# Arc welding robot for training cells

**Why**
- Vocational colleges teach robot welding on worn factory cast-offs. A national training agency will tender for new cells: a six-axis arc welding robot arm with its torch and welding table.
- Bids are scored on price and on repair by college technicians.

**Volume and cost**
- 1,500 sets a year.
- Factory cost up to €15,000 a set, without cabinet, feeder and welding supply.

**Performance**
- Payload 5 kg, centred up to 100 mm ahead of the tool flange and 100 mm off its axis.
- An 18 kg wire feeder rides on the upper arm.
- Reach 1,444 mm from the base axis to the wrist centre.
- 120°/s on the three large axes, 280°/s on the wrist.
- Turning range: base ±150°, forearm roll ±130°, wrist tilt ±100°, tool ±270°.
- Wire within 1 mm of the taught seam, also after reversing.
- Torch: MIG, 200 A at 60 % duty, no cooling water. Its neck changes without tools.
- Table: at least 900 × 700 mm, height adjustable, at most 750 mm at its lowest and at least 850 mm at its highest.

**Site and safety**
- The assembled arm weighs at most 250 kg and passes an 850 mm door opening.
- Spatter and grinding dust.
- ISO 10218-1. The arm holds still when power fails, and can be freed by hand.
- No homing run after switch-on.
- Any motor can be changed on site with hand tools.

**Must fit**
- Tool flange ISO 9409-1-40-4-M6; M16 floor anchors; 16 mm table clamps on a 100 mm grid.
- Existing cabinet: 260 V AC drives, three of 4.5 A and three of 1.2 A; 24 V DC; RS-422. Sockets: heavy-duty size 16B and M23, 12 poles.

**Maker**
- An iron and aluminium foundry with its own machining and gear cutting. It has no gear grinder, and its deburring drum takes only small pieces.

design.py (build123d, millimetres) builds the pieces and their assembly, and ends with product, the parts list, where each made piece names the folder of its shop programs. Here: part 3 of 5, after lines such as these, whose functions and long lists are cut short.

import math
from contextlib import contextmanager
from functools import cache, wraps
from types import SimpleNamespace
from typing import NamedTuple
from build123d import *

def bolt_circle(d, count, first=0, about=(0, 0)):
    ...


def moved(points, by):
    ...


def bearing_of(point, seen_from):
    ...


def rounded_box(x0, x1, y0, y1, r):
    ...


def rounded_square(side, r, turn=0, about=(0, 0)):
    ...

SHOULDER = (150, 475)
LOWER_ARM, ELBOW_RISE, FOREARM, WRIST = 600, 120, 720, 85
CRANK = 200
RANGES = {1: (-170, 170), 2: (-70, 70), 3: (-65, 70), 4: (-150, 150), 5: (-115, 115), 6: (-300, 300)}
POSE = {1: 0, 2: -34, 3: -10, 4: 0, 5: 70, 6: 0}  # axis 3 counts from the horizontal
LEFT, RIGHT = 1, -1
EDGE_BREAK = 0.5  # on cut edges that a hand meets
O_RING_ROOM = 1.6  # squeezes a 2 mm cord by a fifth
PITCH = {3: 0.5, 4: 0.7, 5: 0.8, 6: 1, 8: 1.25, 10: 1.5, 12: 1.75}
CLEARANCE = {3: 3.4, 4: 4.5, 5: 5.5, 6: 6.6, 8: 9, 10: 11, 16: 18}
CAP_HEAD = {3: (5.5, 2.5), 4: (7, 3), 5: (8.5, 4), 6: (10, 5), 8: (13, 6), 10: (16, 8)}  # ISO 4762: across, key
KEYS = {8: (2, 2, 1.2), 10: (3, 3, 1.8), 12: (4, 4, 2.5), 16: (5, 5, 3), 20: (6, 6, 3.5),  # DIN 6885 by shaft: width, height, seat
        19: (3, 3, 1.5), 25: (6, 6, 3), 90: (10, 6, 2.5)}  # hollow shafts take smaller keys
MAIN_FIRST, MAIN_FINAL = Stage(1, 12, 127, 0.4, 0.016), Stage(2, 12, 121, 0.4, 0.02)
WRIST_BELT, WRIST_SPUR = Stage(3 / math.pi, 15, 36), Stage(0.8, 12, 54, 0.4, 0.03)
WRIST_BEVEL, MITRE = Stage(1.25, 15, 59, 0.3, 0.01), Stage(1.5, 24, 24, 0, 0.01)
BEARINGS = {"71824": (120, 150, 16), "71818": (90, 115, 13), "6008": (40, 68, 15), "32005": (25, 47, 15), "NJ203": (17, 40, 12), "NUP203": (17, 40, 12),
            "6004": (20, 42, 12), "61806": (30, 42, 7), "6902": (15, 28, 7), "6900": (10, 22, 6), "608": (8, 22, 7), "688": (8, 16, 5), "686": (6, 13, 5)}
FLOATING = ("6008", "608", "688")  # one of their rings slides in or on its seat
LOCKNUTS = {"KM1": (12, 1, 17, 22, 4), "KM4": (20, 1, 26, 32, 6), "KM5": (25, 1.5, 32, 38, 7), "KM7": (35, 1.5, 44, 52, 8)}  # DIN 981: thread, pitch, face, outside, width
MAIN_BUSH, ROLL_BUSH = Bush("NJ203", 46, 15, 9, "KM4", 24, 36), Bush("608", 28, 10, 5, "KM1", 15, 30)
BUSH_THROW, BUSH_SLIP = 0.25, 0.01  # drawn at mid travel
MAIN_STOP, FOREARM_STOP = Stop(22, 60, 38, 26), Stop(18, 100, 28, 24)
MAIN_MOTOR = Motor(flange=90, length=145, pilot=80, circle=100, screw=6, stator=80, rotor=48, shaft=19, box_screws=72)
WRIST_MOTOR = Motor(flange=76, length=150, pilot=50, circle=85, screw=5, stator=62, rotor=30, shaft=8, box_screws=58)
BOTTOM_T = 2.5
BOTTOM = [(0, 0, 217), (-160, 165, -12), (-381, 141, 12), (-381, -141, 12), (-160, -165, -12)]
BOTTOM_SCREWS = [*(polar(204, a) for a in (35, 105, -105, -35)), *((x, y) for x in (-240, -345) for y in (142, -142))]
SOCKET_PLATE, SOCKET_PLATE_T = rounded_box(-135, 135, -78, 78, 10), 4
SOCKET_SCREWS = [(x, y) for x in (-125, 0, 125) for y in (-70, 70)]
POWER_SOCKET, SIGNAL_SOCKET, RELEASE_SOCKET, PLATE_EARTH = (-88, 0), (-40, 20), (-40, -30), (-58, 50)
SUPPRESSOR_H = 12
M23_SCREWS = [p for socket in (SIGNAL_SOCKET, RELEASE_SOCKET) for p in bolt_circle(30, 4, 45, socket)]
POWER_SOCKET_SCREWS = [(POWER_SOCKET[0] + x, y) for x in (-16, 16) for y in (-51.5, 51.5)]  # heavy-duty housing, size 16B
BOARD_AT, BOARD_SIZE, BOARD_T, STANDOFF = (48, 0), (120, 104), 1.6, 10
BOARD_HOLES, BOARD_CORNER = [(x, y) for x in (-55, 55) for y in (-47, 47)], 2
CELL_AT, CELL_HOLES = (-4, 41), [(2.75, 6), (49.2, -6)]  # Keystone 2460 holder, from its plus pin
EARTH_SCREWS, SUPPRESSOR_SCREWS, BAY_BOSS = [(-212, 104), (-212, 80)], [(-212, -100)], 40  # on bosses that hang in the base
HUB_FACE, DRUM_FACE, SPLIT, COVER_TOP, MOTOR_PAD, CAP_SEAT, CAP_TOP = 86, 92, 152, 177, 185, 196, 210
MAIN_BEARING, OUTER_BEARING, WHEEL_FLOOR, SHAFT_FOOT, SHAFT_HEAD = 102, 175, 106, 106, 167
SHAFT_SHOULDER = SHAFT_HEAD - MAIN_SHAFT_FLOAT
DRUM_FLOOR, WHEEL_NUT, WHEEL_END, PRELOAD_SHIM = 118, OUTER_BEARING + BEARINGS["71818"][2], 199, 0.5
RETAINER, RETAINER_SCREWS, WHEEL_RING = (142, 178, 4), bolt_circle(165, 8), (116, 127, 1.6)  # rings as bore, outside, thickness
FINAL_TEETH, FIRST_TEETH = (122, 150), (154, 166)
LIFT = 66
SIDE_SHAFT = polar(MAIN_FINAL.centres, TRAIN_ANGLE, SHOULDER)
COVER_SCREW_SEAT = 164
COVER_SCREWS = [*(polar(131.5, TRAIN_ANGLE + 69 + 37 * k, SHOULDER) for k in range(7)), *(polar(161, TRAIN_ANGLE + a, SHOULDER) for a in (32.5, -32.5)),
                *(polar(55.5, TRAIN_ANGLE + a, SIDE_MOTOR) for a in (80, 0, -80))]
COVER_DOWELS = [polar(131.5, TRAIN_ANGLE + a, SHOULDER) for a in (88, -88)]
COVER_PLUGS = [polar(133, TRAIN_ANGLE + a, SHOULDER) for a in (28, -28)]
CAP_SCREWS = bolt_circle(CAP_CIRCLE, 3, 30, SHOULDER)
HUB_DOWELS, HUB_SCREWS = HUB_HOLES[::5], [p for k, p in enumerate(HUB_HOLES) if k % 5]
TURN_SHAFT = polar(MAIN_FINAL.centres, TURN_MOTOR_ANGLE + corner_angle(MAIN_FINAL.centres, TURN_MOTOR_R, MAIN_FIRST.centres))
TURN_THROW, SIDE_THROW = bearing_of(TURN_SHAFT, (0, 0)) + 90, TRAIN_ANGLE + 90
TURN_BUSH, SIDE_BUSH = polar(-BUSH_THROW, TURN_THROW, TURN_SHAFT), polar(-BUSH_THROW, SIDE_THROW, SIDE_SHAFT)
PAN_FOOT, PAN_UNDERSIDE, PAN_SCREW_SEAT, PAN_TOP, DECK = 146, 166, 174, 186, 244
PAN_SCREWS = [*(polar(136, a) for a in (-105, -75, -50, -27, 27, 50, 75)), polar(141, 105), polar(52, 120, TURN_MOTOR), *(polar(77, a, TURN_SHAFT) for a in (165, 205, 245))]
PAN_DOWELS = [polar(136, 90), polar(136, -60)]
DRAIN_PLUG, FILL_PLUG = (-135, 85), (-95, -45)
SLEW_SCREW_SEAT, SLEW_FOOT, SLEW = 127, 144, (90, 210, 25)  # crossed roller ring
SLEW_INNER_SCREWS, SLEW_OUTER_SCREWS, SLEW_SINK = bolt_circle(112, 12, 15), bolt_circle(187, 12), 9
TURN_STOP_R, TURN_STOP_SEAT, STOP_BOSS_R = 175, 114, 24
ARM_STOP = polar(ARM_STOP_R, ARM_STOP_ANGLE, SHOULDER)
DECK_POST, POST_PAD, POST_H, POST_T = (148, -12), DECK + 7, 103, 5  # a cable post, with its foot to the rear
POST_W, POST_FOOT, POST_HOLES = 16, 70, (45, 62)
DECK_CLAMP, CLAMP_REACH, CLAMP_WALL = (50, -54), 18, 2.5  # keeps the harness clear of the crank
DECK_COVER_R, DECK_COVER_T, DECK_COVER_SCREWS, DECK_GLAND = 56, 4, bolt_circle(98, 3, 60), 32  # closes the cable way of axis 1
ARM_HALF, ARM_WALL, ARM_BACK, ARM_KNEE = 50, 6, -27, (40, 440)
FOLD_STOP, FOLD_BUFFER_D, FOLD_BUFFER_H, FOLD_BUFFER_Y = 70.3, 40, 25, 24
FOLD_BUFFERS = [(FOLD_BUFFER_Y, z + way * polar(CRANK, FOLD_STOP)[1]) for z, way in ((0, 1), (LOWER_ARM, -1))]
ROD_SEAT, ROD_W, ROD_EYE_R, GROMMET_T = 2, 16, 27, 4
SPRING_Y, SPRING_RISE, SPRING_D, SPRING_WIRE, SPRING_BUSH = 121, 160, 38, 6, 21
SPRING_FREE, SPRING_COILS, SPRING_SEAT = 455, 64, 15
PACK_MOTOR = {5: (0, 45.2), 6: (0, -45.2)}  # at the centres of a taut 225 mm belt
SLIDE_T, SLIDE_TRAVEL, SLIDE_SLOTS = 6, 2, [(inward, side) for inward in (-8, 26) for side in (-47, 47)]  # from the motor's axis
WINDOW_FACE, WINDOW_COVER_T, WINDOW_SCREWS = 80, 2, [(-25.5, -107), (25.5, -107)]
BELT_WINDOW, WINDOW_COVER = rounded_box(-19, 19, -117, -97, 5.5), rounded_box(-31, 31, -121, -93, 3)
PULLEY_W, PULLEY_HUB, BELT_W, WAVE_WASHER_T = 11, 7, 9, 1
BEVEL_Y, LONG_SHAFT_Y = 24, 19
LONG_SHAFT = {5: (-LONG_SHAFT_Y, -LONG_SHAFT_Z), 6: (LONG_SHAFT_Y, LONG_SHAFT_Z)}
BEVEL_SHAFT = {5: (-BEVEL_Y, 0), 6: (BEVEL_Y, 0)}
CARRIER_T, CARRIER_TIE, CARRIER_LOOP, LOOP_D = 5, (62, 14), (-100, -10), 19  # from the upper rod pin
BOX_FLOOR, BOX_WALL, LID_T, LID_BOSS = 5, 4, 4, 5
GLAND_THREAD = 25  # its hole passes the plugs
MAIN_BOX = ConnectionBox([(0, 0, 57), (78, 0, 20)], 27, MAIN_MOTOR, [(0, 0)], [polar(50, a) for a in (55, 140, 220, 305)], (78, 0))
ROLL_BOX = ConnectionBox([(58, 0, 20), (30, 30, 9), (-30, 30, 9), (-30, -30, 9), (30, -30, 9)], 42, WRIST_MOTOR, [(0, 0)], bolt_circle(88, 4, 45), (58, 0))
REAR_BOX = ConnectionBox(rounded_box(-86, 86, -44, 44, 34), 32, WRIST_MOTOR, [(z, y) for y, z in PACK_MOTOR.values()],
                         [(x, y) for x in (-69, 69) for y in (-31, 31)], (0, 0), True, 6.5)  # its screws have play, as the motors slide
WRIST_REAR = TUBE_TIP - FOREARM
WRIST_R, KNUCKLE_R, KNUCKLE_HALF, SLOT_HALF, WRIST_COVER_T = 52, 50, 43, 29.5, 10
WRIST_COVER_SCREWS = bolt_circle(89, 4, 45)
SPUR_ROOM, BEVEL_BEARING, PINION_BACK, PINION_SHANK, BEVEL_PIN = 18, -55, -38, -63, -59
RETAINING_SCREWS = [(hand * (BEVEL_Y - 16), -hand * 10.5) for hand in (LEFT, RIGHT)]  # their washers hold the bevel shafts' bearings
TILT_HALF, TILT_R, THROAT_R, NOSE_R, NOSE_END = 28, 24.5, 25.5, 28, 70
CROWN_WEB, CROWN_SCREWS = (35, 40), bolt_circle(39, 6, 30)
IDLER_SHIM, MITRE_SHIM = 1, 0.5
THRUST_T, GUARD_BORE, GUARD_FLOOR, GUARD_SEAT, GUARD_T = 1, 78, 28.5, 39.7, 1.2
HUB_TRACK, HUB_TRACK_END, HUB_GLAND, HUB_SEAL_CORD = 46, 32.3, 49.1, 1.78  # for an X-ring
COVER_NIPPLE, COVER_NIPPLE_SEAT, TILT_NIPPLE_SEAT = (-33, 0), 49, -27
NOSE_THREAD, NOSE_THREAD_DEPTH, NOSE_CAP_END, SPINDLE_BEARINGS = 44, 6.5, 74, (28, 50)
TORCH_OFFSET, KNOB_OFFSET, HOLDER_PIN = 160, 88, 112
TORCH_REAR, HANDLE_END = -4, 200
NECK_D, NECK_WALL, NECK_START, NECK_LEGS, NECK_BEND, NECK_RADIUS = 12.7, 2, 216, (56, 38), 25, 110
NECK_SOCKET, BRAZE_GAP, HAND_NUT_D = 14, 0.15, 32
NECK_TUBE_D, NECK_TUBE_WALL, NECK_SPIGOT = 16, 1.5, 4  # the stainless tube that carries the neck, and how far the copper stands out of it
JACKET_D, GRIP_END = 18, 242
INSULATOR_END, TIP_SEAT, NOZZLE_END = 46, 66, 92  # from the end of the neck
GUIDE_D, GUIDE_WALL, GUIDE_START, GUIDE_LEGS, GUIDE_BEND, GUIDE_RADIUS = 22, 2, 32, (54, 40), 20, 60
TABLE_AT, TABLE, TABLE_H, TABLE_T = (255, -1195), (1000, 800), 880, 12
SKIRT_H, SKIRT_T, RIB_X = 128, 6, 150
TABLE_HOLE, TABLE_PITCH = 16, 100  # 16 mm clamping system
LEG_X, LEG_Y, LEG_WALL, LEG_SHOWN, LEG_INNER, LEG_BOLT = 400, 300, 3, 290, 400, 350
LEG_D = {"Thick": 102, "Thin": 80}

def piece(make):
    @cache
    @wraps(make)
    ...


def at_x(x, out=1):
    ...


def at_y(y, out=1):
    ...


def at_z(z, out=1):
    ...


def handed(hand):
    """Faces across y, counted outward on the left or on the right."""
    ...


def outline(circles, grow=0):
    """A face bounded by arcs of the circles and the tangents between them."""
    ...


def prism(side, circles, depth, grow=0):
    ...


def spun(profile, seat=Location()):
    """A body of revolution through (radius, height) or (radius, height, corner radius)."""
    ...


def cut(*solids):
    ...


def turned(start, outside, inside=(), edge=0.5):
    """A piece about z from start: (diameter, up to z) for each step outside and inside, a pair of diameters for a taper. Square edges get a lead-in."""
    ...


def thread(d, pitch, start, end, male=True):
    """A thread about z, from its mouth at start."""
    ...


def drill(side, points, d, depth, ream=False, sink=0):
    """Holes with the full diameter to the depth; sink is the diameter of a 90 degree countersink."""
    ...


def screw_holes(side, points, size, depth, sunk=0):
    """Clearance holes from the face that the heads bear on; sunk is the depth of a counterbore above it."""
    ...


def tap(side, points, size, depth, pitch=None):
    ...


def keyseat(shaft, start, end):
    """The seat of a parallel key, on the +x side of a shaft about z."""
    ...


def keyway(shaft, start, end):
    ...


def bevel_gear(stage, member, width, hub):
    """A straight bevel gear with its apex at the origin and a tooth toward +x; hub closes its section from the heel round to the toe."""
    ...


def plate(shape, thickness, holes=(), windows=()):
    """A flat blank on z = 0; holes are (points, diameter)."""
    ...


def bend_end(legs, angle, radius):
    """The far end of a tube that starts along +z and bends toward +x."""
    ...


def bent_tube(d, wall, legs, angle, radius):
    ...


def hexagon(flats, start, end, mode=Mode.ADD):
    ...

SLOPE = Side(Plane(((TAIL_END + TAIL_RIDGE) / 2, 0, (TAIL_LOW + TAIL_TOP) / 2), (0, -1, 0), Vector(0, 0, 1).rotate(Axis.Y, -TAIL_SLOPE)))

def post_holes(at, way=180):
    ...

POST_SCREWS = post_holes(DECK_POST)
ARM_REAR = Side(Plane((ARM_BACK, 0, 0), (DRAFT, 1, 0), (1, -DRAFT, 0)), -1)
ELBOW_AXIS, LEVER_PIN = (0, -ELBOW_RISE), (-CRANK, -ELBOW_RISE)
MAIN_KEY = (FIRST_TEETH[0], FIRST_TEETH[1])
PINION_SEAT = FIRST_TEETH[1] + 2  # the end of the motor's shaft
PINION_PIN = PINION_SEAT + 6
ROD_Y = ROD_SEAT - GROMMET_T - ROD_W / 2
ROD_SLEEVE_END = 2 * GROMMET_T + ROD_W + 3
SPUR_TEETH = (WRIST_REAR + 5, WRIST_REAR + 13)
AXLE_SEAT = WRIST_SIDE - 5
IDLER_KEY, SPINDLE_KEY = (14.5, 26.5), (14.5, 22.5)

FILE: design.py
@piece
def make_gas_nozzle():
    with BuildPart() as nozzle:
        turned(8, [(21, NOZZLE_END - 16), ((21, 17), NOZZLE_END)], [(18, INSULATOR_END + 4), (16, NOZZLE_END - 20), (13, NOZZLE_END)], edge=0)
        thread(18, 1, 8, INSULATOR_END + 2, male=False)
    return nozzle.part


@piece
def make_contact_tip():
    with BuildPart() as tip:
        turned(TIP_SEAT - 8, [(6, TIP_SEAT - 2), (4.4, TIP_SEAT), (8, NOZZLE_END - 8), ((8, 5), NOZZLE_END - 2)], [(3, NOZZLE_END - 12), (1.2, NOZZLE_END - 2)], edge=0)
        thread(6, PITCH[6], TIP_SEAT - 8, TIP_SEAT - 2)
    return tip.part


@piece
def make_cable_guide():
    with BuildPart() as guide:
        bent_tube(GUIDE_D, GUIDE_WALL, GUIDE_LEGS, GUIDE_BEND, GUIDE_RADIUS)
        thread(GUIDE_D, 1.5, 0, GUIDE_START - TORCH_REAR + 2)
    return guide.part


# ================================================================ Sheet metal
@piece
def make_bottom_plate():
    with BuildPart() as sheet:
        plate(outline(BOTTOM, -0.5), BOTTOM_T, [(BOTTOM_SCREWS, 6)])
    return sheet.part


@piece
def make_socket_plate():
    top = at_z(SOCKET_PLATE_T)
    with BuildPart() as sheet:
        x = POWER_SOCKET[0]
        plate(outline(SOCKET_PLATE), SOCKET_PLATE_T, [(SOCKET_SCREWS, 6), ([SIGNAL_SOCKET, RELEASE_SOCKET], 20.4), (moved(BOARD_HOLES, BOARD_AT), 4.2)],
              [rounded_box(x - 17.5, x + 17.5, -43, 43, 3)])
        tap(top, POWER_SOCKET_SCREWS, 4, SOCKET_PLATE_T + 1.5)
        tap(top, M23_SCREWS, 3, SOCKET_PLATE_T + 1.5)
        tap(top.behind(SOCKET_PLATE_T), [PLATE_EARTH], 5, SOCKET_PLATE_T + 2)
    return sheet.part


def box_lid(box):
    with BuildPart() as lid:
        plate(outline(box.shape), LID_T, [(box.lid_screws, CLEARANCE[4])])
        if box.gland_in_lid:
            tap(at_z(LID_T), [box.gland], GLAND_THREAD, LID_T + 3, 1.5)
    return lid.part


@piece
def make_roll_motor_lid():
    return box_lid(ROLL_BOX)


@piece
def make_rear_motor_lid():
    return box_lid(REAR_BOX)


@piece
def make_motor_slide():
    """Carries a belt's motor; -x is the way that tightens the belt."""
    (outer, _), *_, (inner, side) = SLIDE_SLOTS
    ears = [(inner + 4, -side - 1, 8), (inner + 4, side + 1, 8), (outer - 4, side + 1, 8), *rounded_square(WRIST_MOTOR.flange, 12)[1:3], (outer - 4, -side - 1, 8)]
    slots = [[(x - SLIDE_TRAVEL, y, 3), (x + SLIDE_TRAVEL, y, 3)] for x, y in SLIDE_SLOTS]
    with BuildPart() as slide:
        plate(outline(ears), SLIDE_T, [([(0, 0)], WRIST_MOTOR.pilot + 0.2)], slots)
        tap(at_z(SLIDE_T), bolt_circle(WRIST_MOTOR.circle, 4, 45), WRIST_MOTOR.screw, SLIDE_T + 2)
    return slide.part


@piece
def make_belt_cover():
    with BuildPart() as cover:
        plate(outline(WINDOW_COVER), WINDOW_COVER_T, [(WINDOW_SCREWS, CLEARANCE[4])])
    return cover.part


@piece
def make_tall_cable_post():
    """An angle that the harness is tied to: its foot lies along +x, its upright's outer face on x = 0."""
    height, t = POST_H, POST_T
    with BuildPart() as post:
        with BuildSketch(Plane.XZ) as section:
            Polygon((0, 0), (POST_FOOT, 0), (POST_FOOT, t), (t, t), (t, height), (0, height), align=None)
            fillet(section.vertices().sort_by_distance((t, t))[0], t)
            fillet(section.vertices().sort_by_distance((0, 0))[0], 2 * t)
        extrude(amount=POST_W / 2, both=True)
        with Locations(*post_holes((0, 0), 0)):
            Hole(CLEARANCE[5] / 2, 2 * t)
    return post.part


@piece
def make_deck_cover():
    with BuildPart() as cover:
        plate(outline([(0, 0, DECK_COVER_R)]), DECK_COVER_T, [(DECK_COVER_SCREWS, 6)])
        tap(at_z(DECK_COVER_T), [(0, 0)], DECK_GLAND, DECK_COVER_T + 3, 1.5)
    return cover.part


@piece
def make_cable_carrier():
    r = 7
    with BuildPart() as carrier:
        shape = outline([(0, 0, 14)]) + outline([(0, 0, r), (CARRIER_TIE[0] + 10, CARRIER_TIE[1], r)]) + outline([(0, 0, r), (*CARRIER_LOOP, r)])
        plate(shape, CARRIER_T, [([(0, 0)], 8.5)])
        tap(at_z(CARRIER_T), [CARRIER_LOOP], 5, CARRIER_T + 2)
    return carrier.part


@piece
def make_measuring_board():
    with BuildPart() as board:
        plate(outline(rounded_box(-BOARD_SIZE[0] / 2, BOARD_SIZE[0] / 2, -BOARD_SIZE[1] / 2, BOARD_SIZE[1] / 2, BOARD_CORNER)), BOARD_T, [(BOARD_HOLES, 3.2), (moved(CELL_HOLES, CELL_AT), 2.6)])
    return board.part


# ================================================================ Table
def rectangle(length, width):
    return Face(Wire.make_polygon([(x * length / 2, y * width / 2) for x, y in ((-1, -1), (1, -1), (1, 1), (-1, 1))]))

def table_outline():
    return outline(rounded_box(-TABLE[0] / 2, TABLE[0] / 2, -TABLE[1] / 2, TABLE[1] / 2, 2 * EDGE_BREAK))


@piece
def make_table_top():
    counts = [size // (2 * TABLE_PITCH) - 1 for size in TABLE]
    grid = [(i * TABLE_PITCH, k * TABLE_PITCH) for i in range(-counts[0], counts[0] + 1) for k in range(-counts[1], counts[1] + 1)]
    with BuildPart() as top:
        plate(table_outline(), TABLE_T, [(grid, TABLE_HOLE - 1)])
        chamfer([e for f in top.faces().filter_by(Plane.XY) for e in f.outer_wire().edges()], EDGE_BREAK)
        for side, depth in ((at_z(TABLE_T), TABLE_T + 0.5), (at_z(0, -1), 1)):
            drill(side, grid, TABLE_HOLE, depth, sink=TABLE_HOLE + 2 * EDGE_BREAK)
    return top.part


@piece
def make_long_skirt():
    with BuildPart() as skirt:
        plate(rectangle(TABLE[0], SKIRT_H), SKIRT_T)
        chamfer(skirt.edges().filter_by(Axis.Y), EDGE_BREAK)
    return skirt.part


@piece
def make_cross_skirt():
    with BuildPart() as skirt:  # two more serve as ribs
        plate(rectangle(TABLE[1] - 2 * SKIRT_T, SKIRT_H), SKIRT_T)
    return skirt.part


def leg(d):
    with BuildPart() as tube:
        turned(LEG_SHOWN, [(d, TABLE_H - TABLE_T)], [(d - 2 * LEG_WALL, TABLE_H - TABLE_T)], edge=0)
        chamfer(tube.faces().sort_by(Axis.Z)[0].outer_wire().edges(), EDGE_BREAK)
        drill(at_y(d / 2), [(0, LEG_BOLT)], CLEARANCE[8], LEG_WALL + 2)
    return tube.part


def leg_extension(d):
    d -= 2 * LEG_WALL + 1
    with BuildPart() as tube:
        turned(0, [(d, LEG_INNER)], [(d - 16, LEG_INNER)], edge=0)
        tap(at_y(d / 2), [(0, LEG_BOLT - 50 * k) for k in range(4)], 8, 11)  # height steps
    return tube.part


@piece
def make_thick_table_leg():
    return leg(LEG_D["Thick"])


@piece
def make_thin_table_leg():
    return leg(LEG_D["Thin"])


@piece
def make_thick_leg_extension():
    return leg_extension(LEG_D["Thick"])


@piece
def make_thin_leg_extension():
    return leg_extension(LEG_D["Thin"])


# ================================================================ Bought parts
@piece
def make_screw(size, length):
    head, key = CAP_HEAD[size]
    with BuildPart() as screw:
        turned(-length, [(size, 0), (head, 0.9 * size), ((head, 0.9 * head), size)], edge=0)
        hexagon(key, 0.45 * size, size, Mode.SUBTRACT)
    return screw.part


@piece
def make_button_screw(size, length):
    with BuildPart() as screw:
        turned(-length, [(size, 0), (1.9 * size, 0.08 * size), ((1.9 * size, 1.7 * size), 0.22 * size), ((1.7 * size, 0.8 * size), 0.55 * size)], edge=0)
        hexagon(0.6 * size, 0.22 * size, size, Mode.SUBTRACT)
    return screw.part


@piece
def make_sunk_screw(size, length):
    with BuildPart() as screw:
        turned(-length, [(size, -0.62 * size), ((size, 2.24 * size), 0)], edge=0)
        hexagon(0.6 * size, -0.44 * size, 0, Mode.SUBTRACT)
    return screw.part


@piece
def make_set_screw(size, length):
    with BuildPart() as screw:
        turned(-length, [((0.76 * size, size), 0.12 * size - length), (size, 0)], edge=0)
        hexagon(size / 2, -size / 2, 0, Mode.SUBTRACT)
    return screw.part


@piece
def make_dog_screw():
    with BuildPart() as screw:  # ISO 4028 M3x4
        turned(-4, [(1.95, -3), ((1.95, 3), -2.4), (3, 0)], edge=0)
        hexagon(1.5, -1.2, 0, Mode.SUBTRACT)
        thread(3, PITCH[3], -2.4, 0)
    return screw.part


@piece
def make_lock_nut():
    with BuildPart() as nut:
        turned(8.4, [((15, 12.8), 11.4)], edge=0)
        hexagon(16, 0, 8.4)
        Hole(5, 30)
    return nut.part


@piece
def make_slotted_locknut(size):
    d, pitch, seat, outside, width = LOCKNUTS[size]
    with BuildPart() as nut:
        turned(0, [((seat, outside), min(2, width / 3)), (outside, width)], [(d, width)], edge=0)
        with PolarLocations(outside / 2, 4):
            Box(4, min(5, width - 1), 20, mode=Mode.SUBTRACT)
        thread(d, pitch, 0, width, male=False)
    return nut.part


@piece
def make_pin(d, length):
    with BuildPart() as pin:
        turned(0, [(d, length)], edge=d / 10)
    return pin.part


@piece
def make_pull_dowel():
    with BuildPart() as pin:  # ISO 8735, in the middle of m6
        turned(0, [(10.01, 40)], [(0, 28), (5, 40)], edge=1)
    return pin.part


@piece
def make_ring(bore_d, outside, width):
    with BuildPart() as ring:
        turned(0, [(outside, width)], [(bore_d, width)], edge=0)
    return ring.part


def raceway(size, gap):
    """Steps of the face between a bearing's rings."""
    d, outside, width = BEARINGS[size]
    land, groove = (round(d + share * (outside - d) + gap, 2) for share in (0.32, 0.18))
    balls = [(land, round((0.6 * width + gap) / 2, 2)), (groove, round((1.4 * width - gap) / 2, 2))]  # they alone hold a floating ring, and are drawn as one rib
    return balls * (size in FLOATING) + [(land, width)]


@piece
def make_inner_ring(size):
    d, _, width = BEARINGS[size]
    with BuildPart() as ring:
        turned(0, raceway(size, 0), [(d, width)], edge=0)
    return ring.part


@piece
def make_outer_ring(size):
    _, outside, width = BEARINGS[size]
    with BuildPart() as ring:
        turned(0, [(outside, width)], raceway(size, 0.1), edge=0)
    return ring.part


@piece
def make_lip_seal(d, outside, width):
    with BuildPart() as seal:
        add(spun([(outside / 2, 0), (outside / 2, width), (outside / 2 - 1.5, width), (outside / 2 - 1.5, 1.5), (d / 2 + 2, 1.5), (d / 2 + 1.5, width - 1),
                  (d / 2, width - 1), (d / 2, width - 2.5), (d / 2 + 0.7, 0)]))
    return seal.part


@piece
def make_end_cover(d, width):
    with BuildPart() as cover:
        turned(0, [(d, width)], [(d - 4, width - 2), (0, width)])
    return cover.part


@piece
def make_o_ring(d, cord):
    with BuildPart() as ring:
        Torus((d + cord) / 2, cord / 2)
    return ring.part


@piece
def make_hub_seal():
    middle, half = (HUB_TRACK + HUB_GLAND) / 4, HUB_SEAL_CORD / 2
    with BuildPart() as ring:  # its four lobes are drawn as a rounded square
        add(spun([(middle + x * half, half + z * half, 0.4) for x, z in ((-1, -1), (1, -1), (1, 1), (-1, 1))]))
    return ring.part


@piece
def make_key(shaft, length):
    width, height, depth = KEYS[shaft]
    with BuildPart() as key:
        add(prism(at_x(shaft / 2 - depth + height), [(0, width / 2, width / 2), (0, length - width / 2, width / 2)], height))
    return key.part


@piece
def make_fold_buffer():
    with BuildPart() as buffer:
        turned(-12, [(8, 0), (FOLD_BUFFER_D, FOLD_BUFFER_H)], edge=1)
        thread(8, PITCH[8], 0, -12)
    return buffer.part


@piece
def make_grease_nipple():
    with BuildPart() as nipple:  # DIN 3405, for a pointed nozzle
        turned(-5.5, [(6, 0)], edge=0)
        hexagon(7, 0, 3)
        cut(spun([(0, 1.2), (1, 1.2), (2.8, 3), (0, 3)]))
        thread(6, PITCH[6], 0, -5.5)
    return nipple.part


@piece
def make_oil_plug():
    with BuildPart() as plug:
        turned(-8, [(10, 0), (14, 3)], edge=0)
        hexagon(5, -2, 3, Mode.SUBTRACT)
        thread(10, 1, 0, -8)
    return plug.part


@piece
def make_cable_gland(grip, size=GLAND_THREAD):
    with BuildPart() as gland:  # two half shells that close round the hose or sleeve, drawn as one
        turned(-5, [(size, 16), ((size, size - 4), 20)], edge=0)
        hexagon(size + 4, 0, 4)
        hexagon(size + 2, 7, 15)
        Hole(grip / 2, 40)
        thread(size, 1.5, 0, -5)
    return gland.part


def clamp_eye(d):
    return -CLAMP_REACH, d / 2 + CLAMP_WALL


@piece
def make_cable_clamp(d):
    with BuildPart() as clamp:
        add(prism(at_x(6), [(*clamp_eye(d), d / 2 + CLAMP_WALL)], 12))
        add(prism(at_z(1.2), rounded_box(-5.9, 5.9, -CLAMP_REACH, 6, 1), 1.2))
        cut(prism(at_x(6), [(*clamp_eye(d), d / 2)], 12))
        screw_holes(at_z(1.2), [(0, 0)], 5, 1.2)
    return clamp.part


@piece
def make_slewing_inner_ring():
    with BuildPart() as ring:
        turned(0, [(147.4, SLEW[2])], [(SLEW[0], SLEW[2])])
        screw_holes(at_z(SLEW[2]), SLEW_INNER_SCREWS, 8, SLEW[2])
    return ring.part


@piece
def make_slewing_outer_ring():
    with BuildPart() as ring:
        turned(0, [(SLEW[1], SLEW[2])], [(147.5, SLEW[2])])
        screw_holes(at_z(SLEW_SINK, -1), SLEW_OUTER_SCREWS, 8, SLEW[2], sunk=SLEW_SINK)
    return ring.part


@piece
def make_spring_bush():
    with BuildPart() as bush:  # ISO 4379
        turned(0, [(SPRING_BUSH + 6, 3), (SPRING_BUSH, 10)], [(SPRING_SEAT, 10)])
    return bush.part


# A servo motor: z = 0 is its flange face, the shaft points to -z. Its bearings and shaft seal aren't drawn
MOTOR_FLANGE_T, SOCKET_MOUTH, POWER_PLUG, RESOLVER_PLUG = 10, -2, (-10.5, 11), (10, 11)
MOTOR_KEY = (-33, -15)


def motor_section(motor):
    return outline([(0, 0, 51)] if motor == MAIN_MOTOR else rounded_square(motor.flange - 1, 22))


@piece
def make_motor_case(motor):
    corners = bolt_circle(motor.circle, 4, 45)
    with BuildPart() as case:
        extrude(Plane.XY.offset(MOTOR_FLANGE_T) * motor_section(motor), motor.length - MOTOR_FLANGE_T, dir=(0, 0, 1))
        cut(*(prism(at_z(motor.length), [(*p, motor.screw + 1.5)], motor.length - MOTOR_FLANGE_T) for p in corners))
        add(prism(at_z(MOTOR_FLANGE_T), rounded_square(motor.flange, 12), MOTOR_FLANGE_T))
        add(prism(at_z(0), [(0, 0, motor.pilot / 2 - 0.01)], 3))
        add(Solid.make_box(14, 40, 18, Plane((SOCKET_MOUTH - 14, -20, motor.length))) & prism(at_z(motor.length + 18), [(0, 0, 21.5)], 18))
        cut(spun([(0, -4), (motor.shaft / 2 + 0.04, -4), (motor.shaft / 2 + 0.04, 18), (motor.stator / 2, 18), (motor.stator / 2, motor.length - 24),
                  (18.5, motor.length - 24), (18.5, motor.length - 4), (0, motor.length - 4)]))
        screw_holes(at_z(MOTOR_FLANGE_T), corners, motor.screw, MOTOR_FLANGE_T)
        tap(at_z(motor.length), bolt_circle(motor.box_screws, 2, 90), 4, 9)
    return case.part


@piece
def make_motor_stator(motor):
    end = motor.length - 54
    with BuildPart() as stator:
        turned(20, [(motor.stator - 6, 30), (motor.stator, end - 10), (motor.stator - 6, end)], [(motor.rotor + 6, 30), (motor.rotor + 1, end - 10), (motor.rotor + 6, end)], edge=0)
    return stator.part


@piece
def make_motor_rotor(motor):
    """Shaft, magnets, brake disc and the resolver's rotor."""
    back = motor.length
    inner = [(motor.rotor, back - 64), (12, back - 48), (motor.stator - 20, back - 45), (12, back - 22), (20, back - 6)]
    with BuildPart() as rotor:
        if motor == MAIN_MOTOR:
            turned(PINION_SEAT - MOTOR_PAD, [(motor.shaft, 30), *inner], [(10, 5), (0, back - 6)], edge=0)
            drill(at_x(10), [(0, PINION_PIN - MOTOR_PAD)], 3, 21)
        else:
            turned(MOTOR_KEY[0] - 2, [(motor.shaft, 30), *inner], edge=0)
            keyseat(motor.shaft, *MOTOR_KEY)
    return rotor.part


@piece
def make_motor_brake(motor):
    back = motor.length
    with BuildPart() as brake:
        turned(back - 52, [(motor.stator, back - 24)], [(24, back - 48.1), (motor.stator - 18, back - 44.9), (24, back - 24)], edge=0)
    return brake.part


def pulley_d(count):
    return round(count * WRIST_BELT.module - 0.76, 2)  # HTD 3M


def pulley_grooves(count, start, end):
    cut(*(prism(at_z(end), [(*p, 0.9)], end - start) for p in bolt_circle(pulley_d(count) - 0.6, count, 180 / count)))


@piece
def make_motor_pulley():
    d, length = pulley_d(WRIST_BELT.pinion), PULLEY_W + PULLEY_HUB
    with BuildPart() as pulley:  # no keyway and no press: it is bonded, and a dog screw in its hub enters the shaft's keyseat
        turned(0, [(d, length)], [(WRIST_MOTOR.shaft + 0.03, length)], edge=0)
        pulley_grooves(WRIST_BELT.pinion, 0, PULLEY_W)
        tap(at_x(d / 2), [(0, length - PULLEY_HUB / 2)], 3, 3.5)
    return pulley.part


@piece
def make_shaft_pulley():
    d, flange = pulley_d(WRIST_BELT.wheel), 0.7
    with BuildPart() as pulley:
        turned(0, [(d + 3, flange), (d, PULLEY_W - flange), (d + 3, PULLEY_W)], [(8.02, PULLEY_W)], edge=0)
        tap(at_x(-d / 2, -1), [(0, PULLEY_W / 2)], 4, d / 2 - 3.2)
        pulley_grooves(WRIST_BELT.wheel, flange, PULLEY_W - flange)
        keyway(8, 0, PULLEY_W)
    return pulley.part


@piece
def make_toothed_belt():
    wheels = [(*PACK_MOTOR[5], pulley_d(WRIST_BELT.pinion) / 2), (*LONG_SHAFT[5], pulley_d(WRIST_BELT.wheel) / 2)]
    with BuildPart() as belt:  # its teeth are left out
        add(prism(at_z(BELT_W), wheels, BELT_W, 1.25))
        cut(prism(at_z(BELT_W), wheels, BELT_W, 0.02))
    return belt.part


# The bevel and mitre gears are no catalogue parts: a gear cutter makes them to these sizes, as lapped pairs
@piece
def make_bevel_pinion():
    back, end, shank = -PINION_BACK, -PINION_SHANK, 10.02 / 2
    with BuildPart() as pinion:
        bevel_gear(WRIST_BEVEL, "pinion", 10, [(7.3, back), (shank, back), (shank, end - 0.5), (shank - 0.5, end), (0, end), (0, 27.5)])
        drill(at_x(shank), [(0, -BEVEL_PIN)], 3, 11)
    return pinion.part


@piece
def make_bevel_wheel():
    with BuildPart() as wheel:
        low, high = (level - BEVEL_Y for level in CROWN_WEB)
        bevel_gear(WRIST_BEVEL, "wheel", 10, [(35.5, high), (14, high), (14, low), (26, low)])
        drill(at_z(high), CROWN_SCREWS, CLEARANCE[4], 6, sink=9)
    return wheel.part


@piece
def make_mitre_gear(bore_d, hub, back):
    with BuildPart() as gear:
        bevel_gear(MITRE, "pinion", 7, [(16.3, 21), (hub / 2, 21), (hub / 2, back), (bore_d / 2, back), (bore_d / 2, 12.5), (10, 12.5)])
        keyway(bore_d, 13.5, back)
    return gear.part


@piece
def make_neck_jacket():
    with BuildPart() as jacket:
        bent_tube(JACKET_D, (JACKET_D - NECK_TUBE_D) / 2, (NECK_LEGS[0] - NECK_SOCKET, NECK_LEGS[1]), NECK_BEND, NECK_RADIUS)
    return jacket.part


@piece
def make_nozzle_insulator():
    with BuildPart() as sleeve:  # its skirt covers the diffuser's collar and the jacket's end
        turned(-6, [(21, 8), (16.4, 10.5), (18, INSULATOR_END)], [(JACKET_D + 0.2, 4), (12, INSULATOR_END)], edge=0.3)
        thread(18, 1, INSULATOR_END, 10.5)
        thread(12, 1, 4, INSULATOR_END, male=False)
    return sleeve.part


@piece
def make_link_plug():
    with BuildPart() as plug:  # drawn from the release socket's seat
        turned(9, [(27, 38)], [(23, 22), (0, 38)])
        add(prism(at_z(23), [(0, 0, 8.9)], 14))
        thread(23, 1, 9, 20, male=False)
    return plug.part


@piece
def make_suppressor():
    with BuildPart() as module:
        add(prism(at_z(SUPPRESSOR_H), rounded_box(-26, 8, -10, 10, 2), SUPPRESSOR_H))
        screw_holes(at_z(SUPPRESSOR_H), [(0, 0)], 5, SUPPRESSOR_H)
    return module.part


@piece
def make_power_socket():
    with BuildPart() as socket:
        add(prism(at_z(4), rounded_box(-21.5, 21.5, -57, 57, 4), 4))
        add(prism(at_z(28), rounded_box(-20, 20, -46, 46, 4), 24))
        add(prism(at_z(0), rounded_box(-17, 17, -42, 42, 3), 14))
        cut(prism(at_z(28), rounded_box(-17, 17, -42, 42, 3), 12))
        screw_holes(at_z(4), moved(POWER_SOCKET_SCREWS, (-POWER_SOCKET[0], 0)), 4, 4)
    return socket.part


@piece
def make_signal_socket():
    with BuildPart() as socket:
        turned(-12, [(20, 6), (23, 22)], [(0, 8), (18, 22)])
        thread(23, 1, 22, 8)
        add(prism(at_z(2.5), rounded_square(28, 3), 2.5))
        screw_holes(at_z(2.5), bolt_circle(30, 4, 45), 3, 2.5)
    return socket.part


# ================================================================ Assembly: each copy's place, body and step
PLACES, BODIES, JOINS, JOINTS, COUPLES, LOOPS, SPRINGS, MOTORS = {}, {"base": []}, [], [], [], [], [], {}
BENCHES = [[]]


def spot(place, *at):
    return tuple(round(v, 4) for v in (place * Pos(*at or (0, 0, 0))).position)


def toward(place, *way):
    return tuple(round(v, 6) for v in (place * Pos(*way or (0, 0, 1))).position - place.position)


def up(z):
    return Pos(0, 0, z)


def twist(angle):
    return Rot(0, 0, angle)


FLIP = Rot(180, 0, 0)


def copy_of(name, body, place):
    PLACES.setdefault(name, []).append(place)
    BODIES.setdefault(body, []).append(f"{name}-{len(PLACES[name])}")
    return BODIES[body][-1]


def step(copies, way, travel=None):
    """The way is the direction that the copies come from, or a list of moves from their place outward."""
    way_in = {"path": way} if isinstance(way, list) else {"from": way, "travel": travel}
    BENCHES[-1].append({"put": copies, **(way_in if BENCHES[-1] else {})})


def put(name, body, place, way=1, travel=40, press=None):
    """One copy, which comes along its own z (way 1 or -1) or along a vector; press names the copy that grips it."""
    made = copy_of(name, body, place)
    step([made], toward(place, 0, 0, way) if way in (1, -1) else way, travel)
    if press:
        JOINS.append([made, press, "press"])
    return made


def put_all(name, body, frame, side, points, travel=45, press=None):
    """Screws or pins at the points of a face."""
    # A pressed dowel is m6 in an H7 hole
    copies = [copy_of(name, body, frame * side.seat(p)) for p in points]
    step(copies, toward(frame * side.seat()), travel)
    JOINS.extend([c, press, "press"] for c in copies if press)
    return copies


def put_bearing(size, place, inner, outer, way=1, seat=None, shaft=None, travel=40):
    # A pressed inner ring sits on a k5 shaft, which is drawn at the nominal size. Rollers and cages are left out
    rings = [copy_of(f"Bearing {size} inner ring", inner, place), copy_of(f"Bearing {size} outer ring", outer, place)]
    step(rings, toward(place, 0, 0, way), travel)
    JOINS.extend([ring, mate, "press"] for ring, mate in zip(rings, (shaft, seat)) if mate)
    return rings[0]


@contextmanager
def aside(name, way, travel=None):
    """What is put inside this block is built on the bench, and then goes in as one."""
    BENCHES.append([])
    yield
    steps = BENCHES.pop()
    BENCHES[-1].append({"group": name, "steps": steps})
    step(["@" + name], way, travel)


def hinge(name, on, moves, place, **words):
    JOINTS.append({"name": name, "type": "hinge", "on": on, "moves": moves, "at": spot(place), "axis": toward(place), **words})


def axis_hinge(axis, on, moves, place, **words):
    hinge(f"axis {axis}", on, moves, place, range=[end - POSE[axis] for end in RANGES[axis]], **words)


def held(*axes):
    """The axes that their brakes hold while another runs through its range."""
    return {f"axis {axis}": 0 for axis in axes}


def couple(follows, drive, ratio, *between):
    COUPLES.append({"follows": follows, "drive": drive, "ratio": ratio, "between": between})


def meshed(place, count, mate, mate_count):
    """The place, turned about its axis until its teeth lie in the gaps of the mate."""
    here, there = (bearing_of(spot(a.inverse() * b, 0, 0, 1), (0, 0)) for a, b in ((place, mate), (mate, place)))
    return place * twist(here - 180 / count + there * mate_count / count)


def across(frame, point=(0, 0), hand=LEFT):
    """A place whose z runs across the arm, outward on that hand."""
    return frame * handed(hand)(0).seat(point)


def along(frame, point=(0, 0)):
    """A place whose z runs forward."""
    return frame * at_x(0).seat(point)


ROBOT = twist(-90)  # the arm faces the table
LOWER = ROBOT * Pos(SHOULDER[0], 0, SHOULDER[1]) * Rot(0, POSE[2], 0)
PARALLEL = LOWER * Rot(0, POSE[3] - POSE[2], 0)
ROD = PARALLEL * Pos(-CRANK, ROD_Y, 0) * Rot(0, POSE[2] - POSE[3], 0)
UPPER = LOWER * up(LOWER_ARM) * Rot(0, POSE[3] - POSE[2], 0) * up(ELBOW_RISE)
KNUCKLE = UPPER * Pos(FOREARM, 0, 0)
TILT = KNUCKLE * Rot(0, POSE[5], 0)
TOOL = along(TILT)
TORCH = TOOL * Pos(0, TORCH_OFFSET, 0) * twist(-90)
NOZZLE = TORCH * up(NECK_START) * bend_end(NECK_LEGS, NECK_BEND, NECK_RADIUS)
SOCKETS = ROBOT * SLOPE.seat()
EARTHS = [*(ROBOT * at_z(BAY_BOSS, -1).seat(p) for p in EARTH_SCREWS), SOCKETS * at_z(0, -1).seat(PLATE_EARTH) * twist(-90)]
SUPPRESSOR = ROBOT * at_z(BAY_BOSS, -1).seat(*SUPPRESSOR_SCREWS)
BOARD = SOCKETS * Pos(*BOARD_AT, SOCKET_PLATE_T - STANDOFF) * FLIP
CARRIER = UPPER * at_y(ROD_SEAT, -1).seat(LEVER_PIN) * up(ROD_SLEEVE_END)
GUIDE_LOOP = CARRIER * Pos(*CARRIER_LOOP, CARRIER_T) * twist(180)
TRAINS = {}


def fit_bush(name, bush, body, mouth, shaft_body=None):
    """An eccentric bush slides into its seat, onto an O-ring. It holds a whole ball bearing for shaft_body, or else a roller bearing's outer ring with the rollers."""
    put(f"O-ring {bush.o_ring}x2", body, mouth * up(bush.length + O_RING_ROOM / 2), -1, 70)
    with aside(f"{name.lower()} {len(PLACES.get(name, [])) + 1}", toward(mouth, 0, 0, -1), 80):
        cup, seat = put(name, body, mouth), mouth * Pos(BUSH_THROW, 0, 0)
        if shaft_body:
            put_bearing(bush.bearing, seat, shaft_body, body, -1, cup)
        else:
            put(f"Bearing {bush.bearing} outer ring", body, seat, -1, press=cup)


def lock_bushes(bush, body, *mouths):
    """With the gear closed and its wheel in its bearings, the bushes are turned alike until a dial on the link shows the play, and are locked."""
    for mouth in mouths:
        put(f"Locknut {bush.nut}, thread lock", body, mouth * up(bush.nut_seat), travel=25)


def fit_gear_set(axis, name, wheel_body, wheel_place, centre, way):
    """The main wheel of an axis, and the intermediate shaft with its first wheel.

    NJ bearings come apart: their inner rings are pressed on at the bench, ribs toward the gears, and slide into the rollers.
    The ring at the pinion doesn't pass the main wheel, so the two go in together, held in mesh by the lifting fixture."""
    body, place = f"axis {axis} intermediate", meshed(centre, MAIN_FINAL.pinion, wheel_place, MAIN_FINAL.wheel)
    with aside(f"gear set {axis}", toward(place, 0, 0, way), 80):
        shaft = put("Intermediate shaft", body, place)
        put("Key 6x6x12", body, place * up(MAIN_KEY[0]), toward(place, 1, 0, 0), 15)
        wheel = put("First wheel", body, place, press=shaft)
        for journal in (up(DRUM_FLOOR) * FLIP, up(SHAFT_SHOULDER))[::way]:
            put("Bearing NJ203 inner ring", body, place * journal, press=shaft)
        main_wheel = put(name, wheel_body, wheel_place, tuple(round(v, 4) for v in (wheel_place.position - place.position).normalized()), 70)
    hinge(body, "frame", body, place * up(FINAL_TEETH[1]))
    TRAINS[axis] = SimpleNamespace(place=place, shaft=shaft, wheel=wheel)
    return main_wheel


def put_motor(kind, axis, body, place, rotor_place):
    # The motor's maker presses the pinion onto the bare rotor, and the two are changed as one; here it follows the whole motor
    motor = MAIN_MOTOR if kind == "Main" else WRIST_MOTOR
    parts = [copy_of(f"{kind} motor {part}", body, place) for part in ("case", "stator", "brake")]
    parts.append(copy_of(f"{kind} motor resolver", body, place * up(motor.length - 22)))
    parts.append(copy_of(f"{kind} motor rotor", f"axis {axis} rotor", rotor_place))
    step(parts, toward(place), 60)
    hinge(f"axis {axis} rotor", body, f"axis {axis} rotor", place)
    MOTORS[axis] = SimpleNamespace(case=parts[0], rotor=parts[-1], back=place * up(motor.length))
    return parts[-1]


def fit_box(name, box, body, place):
    put(name, body, place)
    seat = at_z(BOX_FLOOR)
    if box.floor_hole > CLEARANCE[4]:
        put_all("Washer 4x12", body, place, seat, box.floor_screws)
        seat = seat.below(-1.6)
    put_all("Cap screw M4x12", body, place, seat, box.floor_screws)


def fit_main_motor(axis, centre):
    train, rotor = TRAINS[axis], f"axis {axis} rotor"
    turning, place = meshed(centre, MAIN_FIRST.pinion, train.place, MAIN_FIRST.wheel), centre * up(MOTOR_PAD)
    put("O-ring 76x2", "frame", place * up(-3 - O_RING_ROOM / 2))
    with aside(f"motor {axis}", toward(place), 45):
        shaft = put_motor("Main", axis, "frame", place, turning * up(MOTOR_PAD))
        pinion = put("Motor pinion", rotor, turning, -1, press=shaft)
        put("Spring pin 3x18", rotor, turning * at_x(-9).seat((0, PINION_PIN)), press=shaft, travel=25)
    put_all("Cap screw M6x20", "frame", place, at_z(MOTOR_FLANGE_T), bolt_circle(MAIN_MOTOR.circle, 4, 45), MAIN_MOTOR.length + 20)
    fit_box("Main motor box", MAIN_BOX, "frame", MOTORS[axis].back)
    couple(rotor, f"axis {axis} intermediate", -MAIN_FIRST.ratio, pinion, train.wheel)


# Gears 1 to 4 run in oil. The faces of their pan and covers, like the lids of the motor boxes, are closed on a film of flange sealant that isn't drawn
def fit_gear_1(housing):
    down, centre, shaft = (0, 0, -1), ROBOT * up(LIFT), ROBOT * Pos(*TURN_SHAFT, LIFT)
    seat = ROBOT * Pos(*TURN_BUSH, LIFT) * twist(TURN_THROW)
    head, foot = seat * up(SHAFT_HEAD), seat * up(DRUM_FLOOR) * FLIP
    put("Shaft seal 70x85x8", "frame", ROBOT * up(DECK - 2) * FLIP, press=housing, travel=70)
    fit_bush("Eccentric bush", MAIN_BUSH, "frame", head)
    wheel = fit_gear_set(1, "Turn wheel", "base", centre, shaft, -1)
    put_all("Dowel pin 6x16", "frame", ROBOT, at_z(PAN_TOP + 9, -1), PAN_DOWELS, press=housing)
    with aside("gear pan", down, 70):
        pan = put("Gear pan", "frame", ROBOT)
        put("Shaft seal 130x150x10", "frame", ROBOT * up(PAN_TOP - 12), press=pan)
        fit_bush("Eccentric bush", MAIN_BUSH, "frame", foot)
        put("Stop pin", "frame", ROBOT * Pos(TURN_STOP_R, 0, TURN_STOP_SEAT + 4), -1, press=pan)
    put_all("Cap screw M6x25", "frame", ROBOT, at_z(PAN_SCREW_SEAT, -1), PAN_SCREWS)
    slew = ROBOT * up(SLEW_FOOT)
    step([copy_of("Slewing bearing inner ring", "base", slew), copy_of("Slewing bearing outer ring", "frame", slew)], down, 60)
    put_all("Cap screw M8x25, thread lock", "frame", slew, at_z(SLEW_SINK, -1), SLEW_OUTER_SCREWS)
    lock_bushes(MAIN_BUSH, "frame", head, foot)  # the assembly stand clamps the wheel to the ring meanwhile
    put_all("Oil plug", "frame", ROBOT, at_z(PAN_UNDERSIDE + 2, -1), [DRAIN_PLUG])
    put_all("Oil plug", "frame", ROBOT, at_z(DECK), [FILL_PLUG])
    axis_hinge(1, "base", "frame", slew * up(SLEW[2] / 2))
    couple("axis 1 intermediate", "axis 1", MAIN_FINAL.ratio, TRAINS[1].shaft, wheel)


def fit_side_gear(axis, hand, body, link, housing):
    """The wheel's bearings stand back to back: retainer and cover hold the outer rings apart, and the nut draws the inner rings together as far as its shim allows."""
    at, side, shaft_body = handed(hand), "Left" if hand == LEFT else "Right", f"axis {axis} intermediate"
    centre, fixed, shaft = across(link, hand=hand), across(ROBOT, SHOULDER, hand), across(ROBOT, SIDE_SHAFT, hand)
    seat = across(ROBOT, SIDE_BUSH, hand) * twist(-hand * SIDE_THROW)
    head, foot = seat * up(SHAFT_HEAD), seat * up(DRUM_FLOOR) * FLIP
    rings = [put_bearing("71824", centre * up(MAIN_BEARING), body, "frame", 1, housing, travel=70)]
    put("Bearing retainer", "frame", fixed * up(DRUM_FLOOR), travel=50)
    put_all("Button screw M5x12, thread lock", "frame", fixed, at_z(DRUM_FLOOR + RETAINER[2]), RETAINER_SCREWS, 50)
    fit_bush("Eccentric bush", MAIN_BUSH, "frame", foot)
    pin = put("Stop pin", "frame", across(ROBOT, ARM_STOP, hand) * up(DRUM_FLOOR - MAIN_STOP.length), press=housing, travel=100)
    put("Stop buffer", "frame", across(ROBOT, ARM_STOP, hand) * up(DRUM_FACE) * FLIP, press=pin, travel=30)
    wheel = fit_gear_set(axis, "Arm wheel", body, centre, shaft, 1)
    BENCHES[-1].append({"put": [copy_of("Spiral retaining ring", body, centre * up(MAIN_BEARING - WHEEL_RING[2]))], "in_place": "wound"})
    put("Shaft seal 120x140x8", "frame", centre * up(DRUM_FACE), -1, 20, housing)
    put_all("Dowel pin 6x16", "frame", ROBOT, at(SPLIT - 9), COVER_DOWELS, press=housing)
    with aside(f"{side.lower()} cover", toward(centre), 60):
        cover = put(f"{side} gear cover", "frame", ROBOT)
        fit_bush("Eccentric bush", MAIN_BUSH, "frame", head)
    put_all("Cap screw M6x25", "frame", ROBOT, at(COVER_SCREW_SEAT), COVER_SCREWS)
    put("Preload shim", body, centre * up(OUTER_BEARING - PRELOAD_SHIM))
    rings.append(put_bearing("71818", centre * up(OUTER_BEARING), body, "frame", 1, cover))
    put("Wheel nut", body, centre)  # with thread lock
    lock_bushes(MAIN_BUSH, "frame", head, foot)
    put_all("Oil plug", "frame", ROBOT, at(COVER_TOP - 2), COVER_PLUGS)
    JOINS.extend([ring, wheel, "press"] for ring in rings)
    couple(shaft_body, f"axis {axis}", -hand * MAIN_FINAL.ratio, TRAINS[axis].shaft, wheel)


def fit_earth(place):
    put("Earth lock washer", "base", place, travel=25)
    put("Earth screw", "base", place * up(1.4), travel=25)  # over its ring terminal


def fit_base_and_gear_unit():
    base = put("Base", "base", ROBOT)
    for place in EARTHS[:2]:
        fit_earth(place)
    put("Brake suppressor", "base", SUPPRESSOR)
    put("Cap screw M5x20", "base", SUPPRESSOR * up(SUPPRESSOR_H))
    pin = put("Stop pin", "base", ROBOT * Pos(-TURN_STOP_R, 0, TURN_STOP_SEAT - 32), press=base)
    put("Stop buffer", "base", ROBOT * Pos(-TURN_STOP_R, 0, TURN_STOP_SEAT), press=pin)
    with aside("gear unit", (0, 0, 1), 100):
        housing = put("Gear housing", "frame", ROBOT)
        fit_gear_1(housing)
        fit_side_gear(2, RIGHT, "lower arm", LOWER, housing)
        fit_side_gear(3, LEFT, "crank", PARALLEL, housing)
        put("Tall cable post", "frame", ROBOT * Pos(*DECK_POST, POST_PAD) * twist(180))
        put_all("Button screw M5x12, thread lock", "frame", ROBOT, at_z(POST_PAD + POST_T), POST_SCREWS)
        put("Deck cover", "frame", ROBOT * up(POST_PAD))  # on flange sealant
        put_all("Button screw M5x12, thread lock", "frame", ROBOT, at_z(POST_PAD + DECK_COVER_T), DECK_COVER_SCREWS)
        put("Cable clamp", "frame", ROBOT * Pos(*DECK_CLAMP, DECK))
        put_all("Button screw M5x10, thread lock", "frame", ROBOT, at_z(DECK + 1.2), [DECK_CLAMP])
    put_all("Cap screw M8x55", "base", ROBOT, at_z(SLEW_SCREW_SEAT, -1), SLEW_INNER_SCREWS, 140)


def fit_lower_arm():
    with aside("lower arm", (0, 0, 1), 320):
        arm = put("Lower arm", "lower arm", LOWER)
        put_all("Fold buffer", "lower arm", LOWER, ARM_REAR, FOLD_BUFFERS)  # with thread lock
        for hand in (LEFT, RIGHT):
            put_bearing("32005", across(LOWER, (0, LOWER_ARM), hand) * up(ARM_HALF - 15), "upper arm", "lower arm", 1, arm)
            put("Sealing disc", "upper arm", across(LOWER, (0, LOWER_ARM), hand) * up(ARM_HALF))
        with aside("crank", toward(across(LOWER)), 40):
            crank = put("Crank", "crank", PARALLEL)
            put("Rod pin", "crank", PARALLEL * at_y(ROD_SEAT, -1).seat((-CRANK, 0)), press=crank)
            # The outer ring floats in its greased seat: the crank is pushed in to pass between the wheels, and its screws draw it out again
            put_bearing("6008", across(LOWER) * up(ARM_HALF - 14), "crank", "lower arm", -1, shaft=crank)
    for hand, body, link, hub, wheel in ((RIGHT, "lower arm", LOWER, arm, "Arm wheel-1"), (LEFT, "crank", PARALLEL, crank, "Arm wheel-2")):
        at, centre = handed(hand), across(ROBOT, SHOULDER, hand)
        put_all("Pull dowel 10x40", body, link, at(WHEEL_FLOOR - 40), HUB_DOWELS, 150, press=hub)
        put_all("Cap screw M10x40, thread lock", body, link, at(WHEEL_FLOOR), HUB_SCREWS, 135)  # class 12.9 at 68 N m, on dry faces
        put("End cover 80x10", body, link * at(WHEEL_END - 10).seat(), press=wheel)  # keeps the oil from the screw holes
        put("O-ring 115x2", "frame", centre * up(CAP_SEAT - O_RING_ROOM / 2))
        put("Bearing cap", "frame", centre * twist(-hand * 30))
        put_all("Cap screw M6x25", "frame", ROBOT, at(CAP_TOP), CAP_SCREWS)
    axis_hinge(2, "frame", "lower arm", across(LOWER) * up(-FINAL_TEETH[1]), after={"axis 3": -POSE[3]})
    axis_hinge(3, "frame", "crank", across(LOWER) * up(FINAL_TEETH[1]), after={"axis 2": -POSE[2]})

def fit_tilt_body():
    left, right = across(TILT), across(TILT, hand=RIGHT)
    with aside("tilt body", toward(TOOL), 100):
        body = put("Tilt body", "tilt body", TILT)
        put("Grease nipple", "tilt body", TILT * at_x(TILT_NIPPLE_SEAT, -1).seat())
        with aside("spindle", toward(TOOL), 70):
            flange = put("Tool flange", "tool", TOOL)
            with aside("nose cap", toward(TOOL, 0, 0, -1), 70):
                cap = put("Nose cap", "tilt body", TOOL)  # with thread lock; screwing it in drives the outer rings home
                put("Shaft seal 25x32x4", "tilt body", TOOL * up(NOSE_CAP_END) * FLIP, -1, press=cap)
            put_bearing("6004", TOOL * up(SPINDLE_BEARINGS[1]), "tool", "tilt body", -1, body, flange, 60)
            put("Spindle spacer", "tilt body", TOOL, -1)
            put("Inner spacer", "tool", TOOL, -1)
            put_bearing("6004", TOOL * up(SPINDLE_BEARINGS[0]), "tool", "tilt body", -1, body, flange)
            put("Mitre shim", "tool", TOOL * up(SPINDLE_BEARINGS[0] - MITRE_SHIM), -1)  # sets the backlash of the mitre gears
            put("Key 4x4x8", "tool", TOOL * up(SPINDLE_KEY[0]), toward(TOOL, 1, 0, 0), 20)
            driven = put("Spindle mitre gear", "tool", TOOL, -1, press=flange)
            put("Washer 5x15", "tool", TOOL * up(12.5) * FLIP)
            put("Button screw M5x10, thread lock", "tool", TOOL * up(11.3) * FLIP)
    for hand in (LEFT, RIGHT):
        put("Hub seal", "forearm", across(KNUCKLE, hand=hand) * up(GUARD_FLOOR + GUARD_T))
    idler = meshed(left, MITRE.pinion, TOOL, MITRE.wheel)
    put("Tilt hub", "tilt body", right)
    wheels = {5: put("Bevel wheel", "tilt body", right * up(BEVEL_Y))}
    put_all("Sunk screw M4x20, thread lock", "tilt body", right, at_z(CROWN_WEB[1]), CROWN_SCREWS)
    put_bearing("6900", right * up(CROWN_WEB[1] - 6), "forearm", "tilt body", 1, "Tilt hub-1")
    with aside("idler", toward(left), 60):
        sleeve = put("Idler sleeve", "idler", idler)
        for k in range(2):
            put("Needle bearing", "idler", idler * up(19.9 + 10 * k), press=sleeve)
        put("Idler shim", "idler", idler * up(TILT_HALF), -1)  # sets the distance between the bevel wheels, so that each mesh is set by itself
        put("Key 3x3x12", "idler", idler * up(IDLER_KEY[0]), toward(idler, 1, 0, 0), 20)
        with aside("mitre", toward(right), 30):
            driver = put("Idler mitre gear", "mitre", idler)
            put_bearing("61806", idler * up(TILT_HALF - 7), "mitre", "tilt body", 1, body, driver)
        wheels[6] = put("Bevel wheel", "idler", idler * up(BEVEL_Y))
        put_all("Sunk screw M4x10, thread lock", "idler", idler, at_z(CROWN_WEB[1]), CROWN_SCREWS)
    for hand, ring in ((LEFT, "Thrust washer"), (RIGHT, "Backlash shim")):  # picked by thickness, to set the backlash of the bevel gears
        put(ring, "forearm", across(KNUCKLE, hand=hand) * up(CROWN_WEB[1]))
        put("Wrist cover", "forearm", across(KNUCKLE, hand=hand))
        put("Grease nipple", "forearm", across(KNUCKLE, COVER_NIPPLE, hand) * up(COVER_NIPPLE_SEAT))  # its grease goes on through the open bearings to the spur gears
        put_all("Button screw M4x12", "forearm", KNUCKLE, handed(hand)(KNUCKLE_HALF + 5), WRIST_COVER_SCREWS)
    put("Wrist axle", "forearm", across(KNUCKLE), travel=120)
    for hand in (LEFT, RIGHT):
        put("Washer 5x15", "forearm", across(KNUCKLE, hand=hand) * up(AXLE_SEAT))
        put("Button screw M5x10, thread lock", "forearm", across(KNUCKLE, hand=hand) * up(AXLE_SEAT + 1.2))
    axis_hinge(5, "forearm", "tilt body", left, after=held(2, 3, 6))
    axis_hinge(6, "tilt body", "tool", TOOL * up(SPINDLE_BEARINGS[1]), after=held(2, 3, 5))
    hinge("mitre", "tilt body", "mitre", left * up(TILT_HALF - 3.5))
    hinge("idler", "forearm", "idler", left * up(TILT_HALF))
    couple("mitre", "axis 6", -1, driver, driven)
    # The mitre gear is pressed and keyed onto the idler: they turn as one
    LOOPS.append({"between": ["mitre", "idler"], "at": spot(idler, 9.5, 0, sum(IDLER_KEY) / 2), "axis": toward(left)})
    return wheels


def fit_wrist():
    """Returns the places of the two bevel shafts."""
    crowns = {5: across(TILT, hand=RIGHT) * up(BEVEL_Y), 6: meshed(across(TILT), MITRE.pinion, TOOL, MITRE.wheel) * up(BEVEL_Y)}
    housing, places, pinions = put("Wrist housing", "forearm", KNUCKLE), {}, {}
    floor = WRIST_REAR + SPUR_ROOM
    for hand in (LEFT, RIGHT):
        put("Gear guard", "forearm", across(KNUCKLE, hand=hand))
    for axis in (5, 6):
        body = f"axis {axis} bevel shaft"
        place = places[axis] = meshed(along(KNUCKLE, BEVEL_SHAFT[axis]) * FLIP, WRIST_BEVEL.pinion, crowns[axis], WRIST_BEVEL.wheel) * FLIP
        put_bearing("686", along(KNUCKLE, LONG_SHAFT[axis]) * up(floor), f"axis {axis} long shaft", "forearm", -1, housing)
        with aside(body, toward(place, 0, 0, -1), 110):
            shaft = put("Bevel shaft", body, place)
            put_bearing("6902", place * up(BEVEL_BEARING), body, "forearm", 1, shaft=shaft)
            put_bearing("6902", place * up(floor), body, "forearm", -1, shaft=shaft)
            pinions[axis] = put("Bevel pinion", body, place * FLIP, -1, press=shaft)
            put("Spring pin 3x18", body, place * at_x(-9).seat((0, BEVEL_PIN)), press=shaft, travel=25)
            put("Key 4x4x8", body, place * up(SPUR_TEETH[0]), toward(place, 1, 0, 0), 15)
        hinge(body, "forearm", body, place * up(-80))
    put_all("Washer 5x15", "forearm", KNUCKLE, at_x(floor, -1), RETAINING_SCREWS)
    put_all("Button screw M5x10, thread lock", "forearm", KNUCKLE, at_x(floor - 1.2, -1), RETAINING_SCREWS)
    for k, axis in enumerate((5, 6), 1):
        put("Wrist spur wheel", f"axis {axis} bevel shaft", places[axis], -1, press=f"Bevel shaft-{k}")
    wheels = fit_tilt_body()
    couple("axis 5 bevel shaft", "axis 5", -WRIST_BEVEL.ratio, pinions[5], wheels[5])
    couple("axis 6 bevel shaft", "idler", WRIST_BEVEL.ratio, pinions[6], wheels[6])
    return places
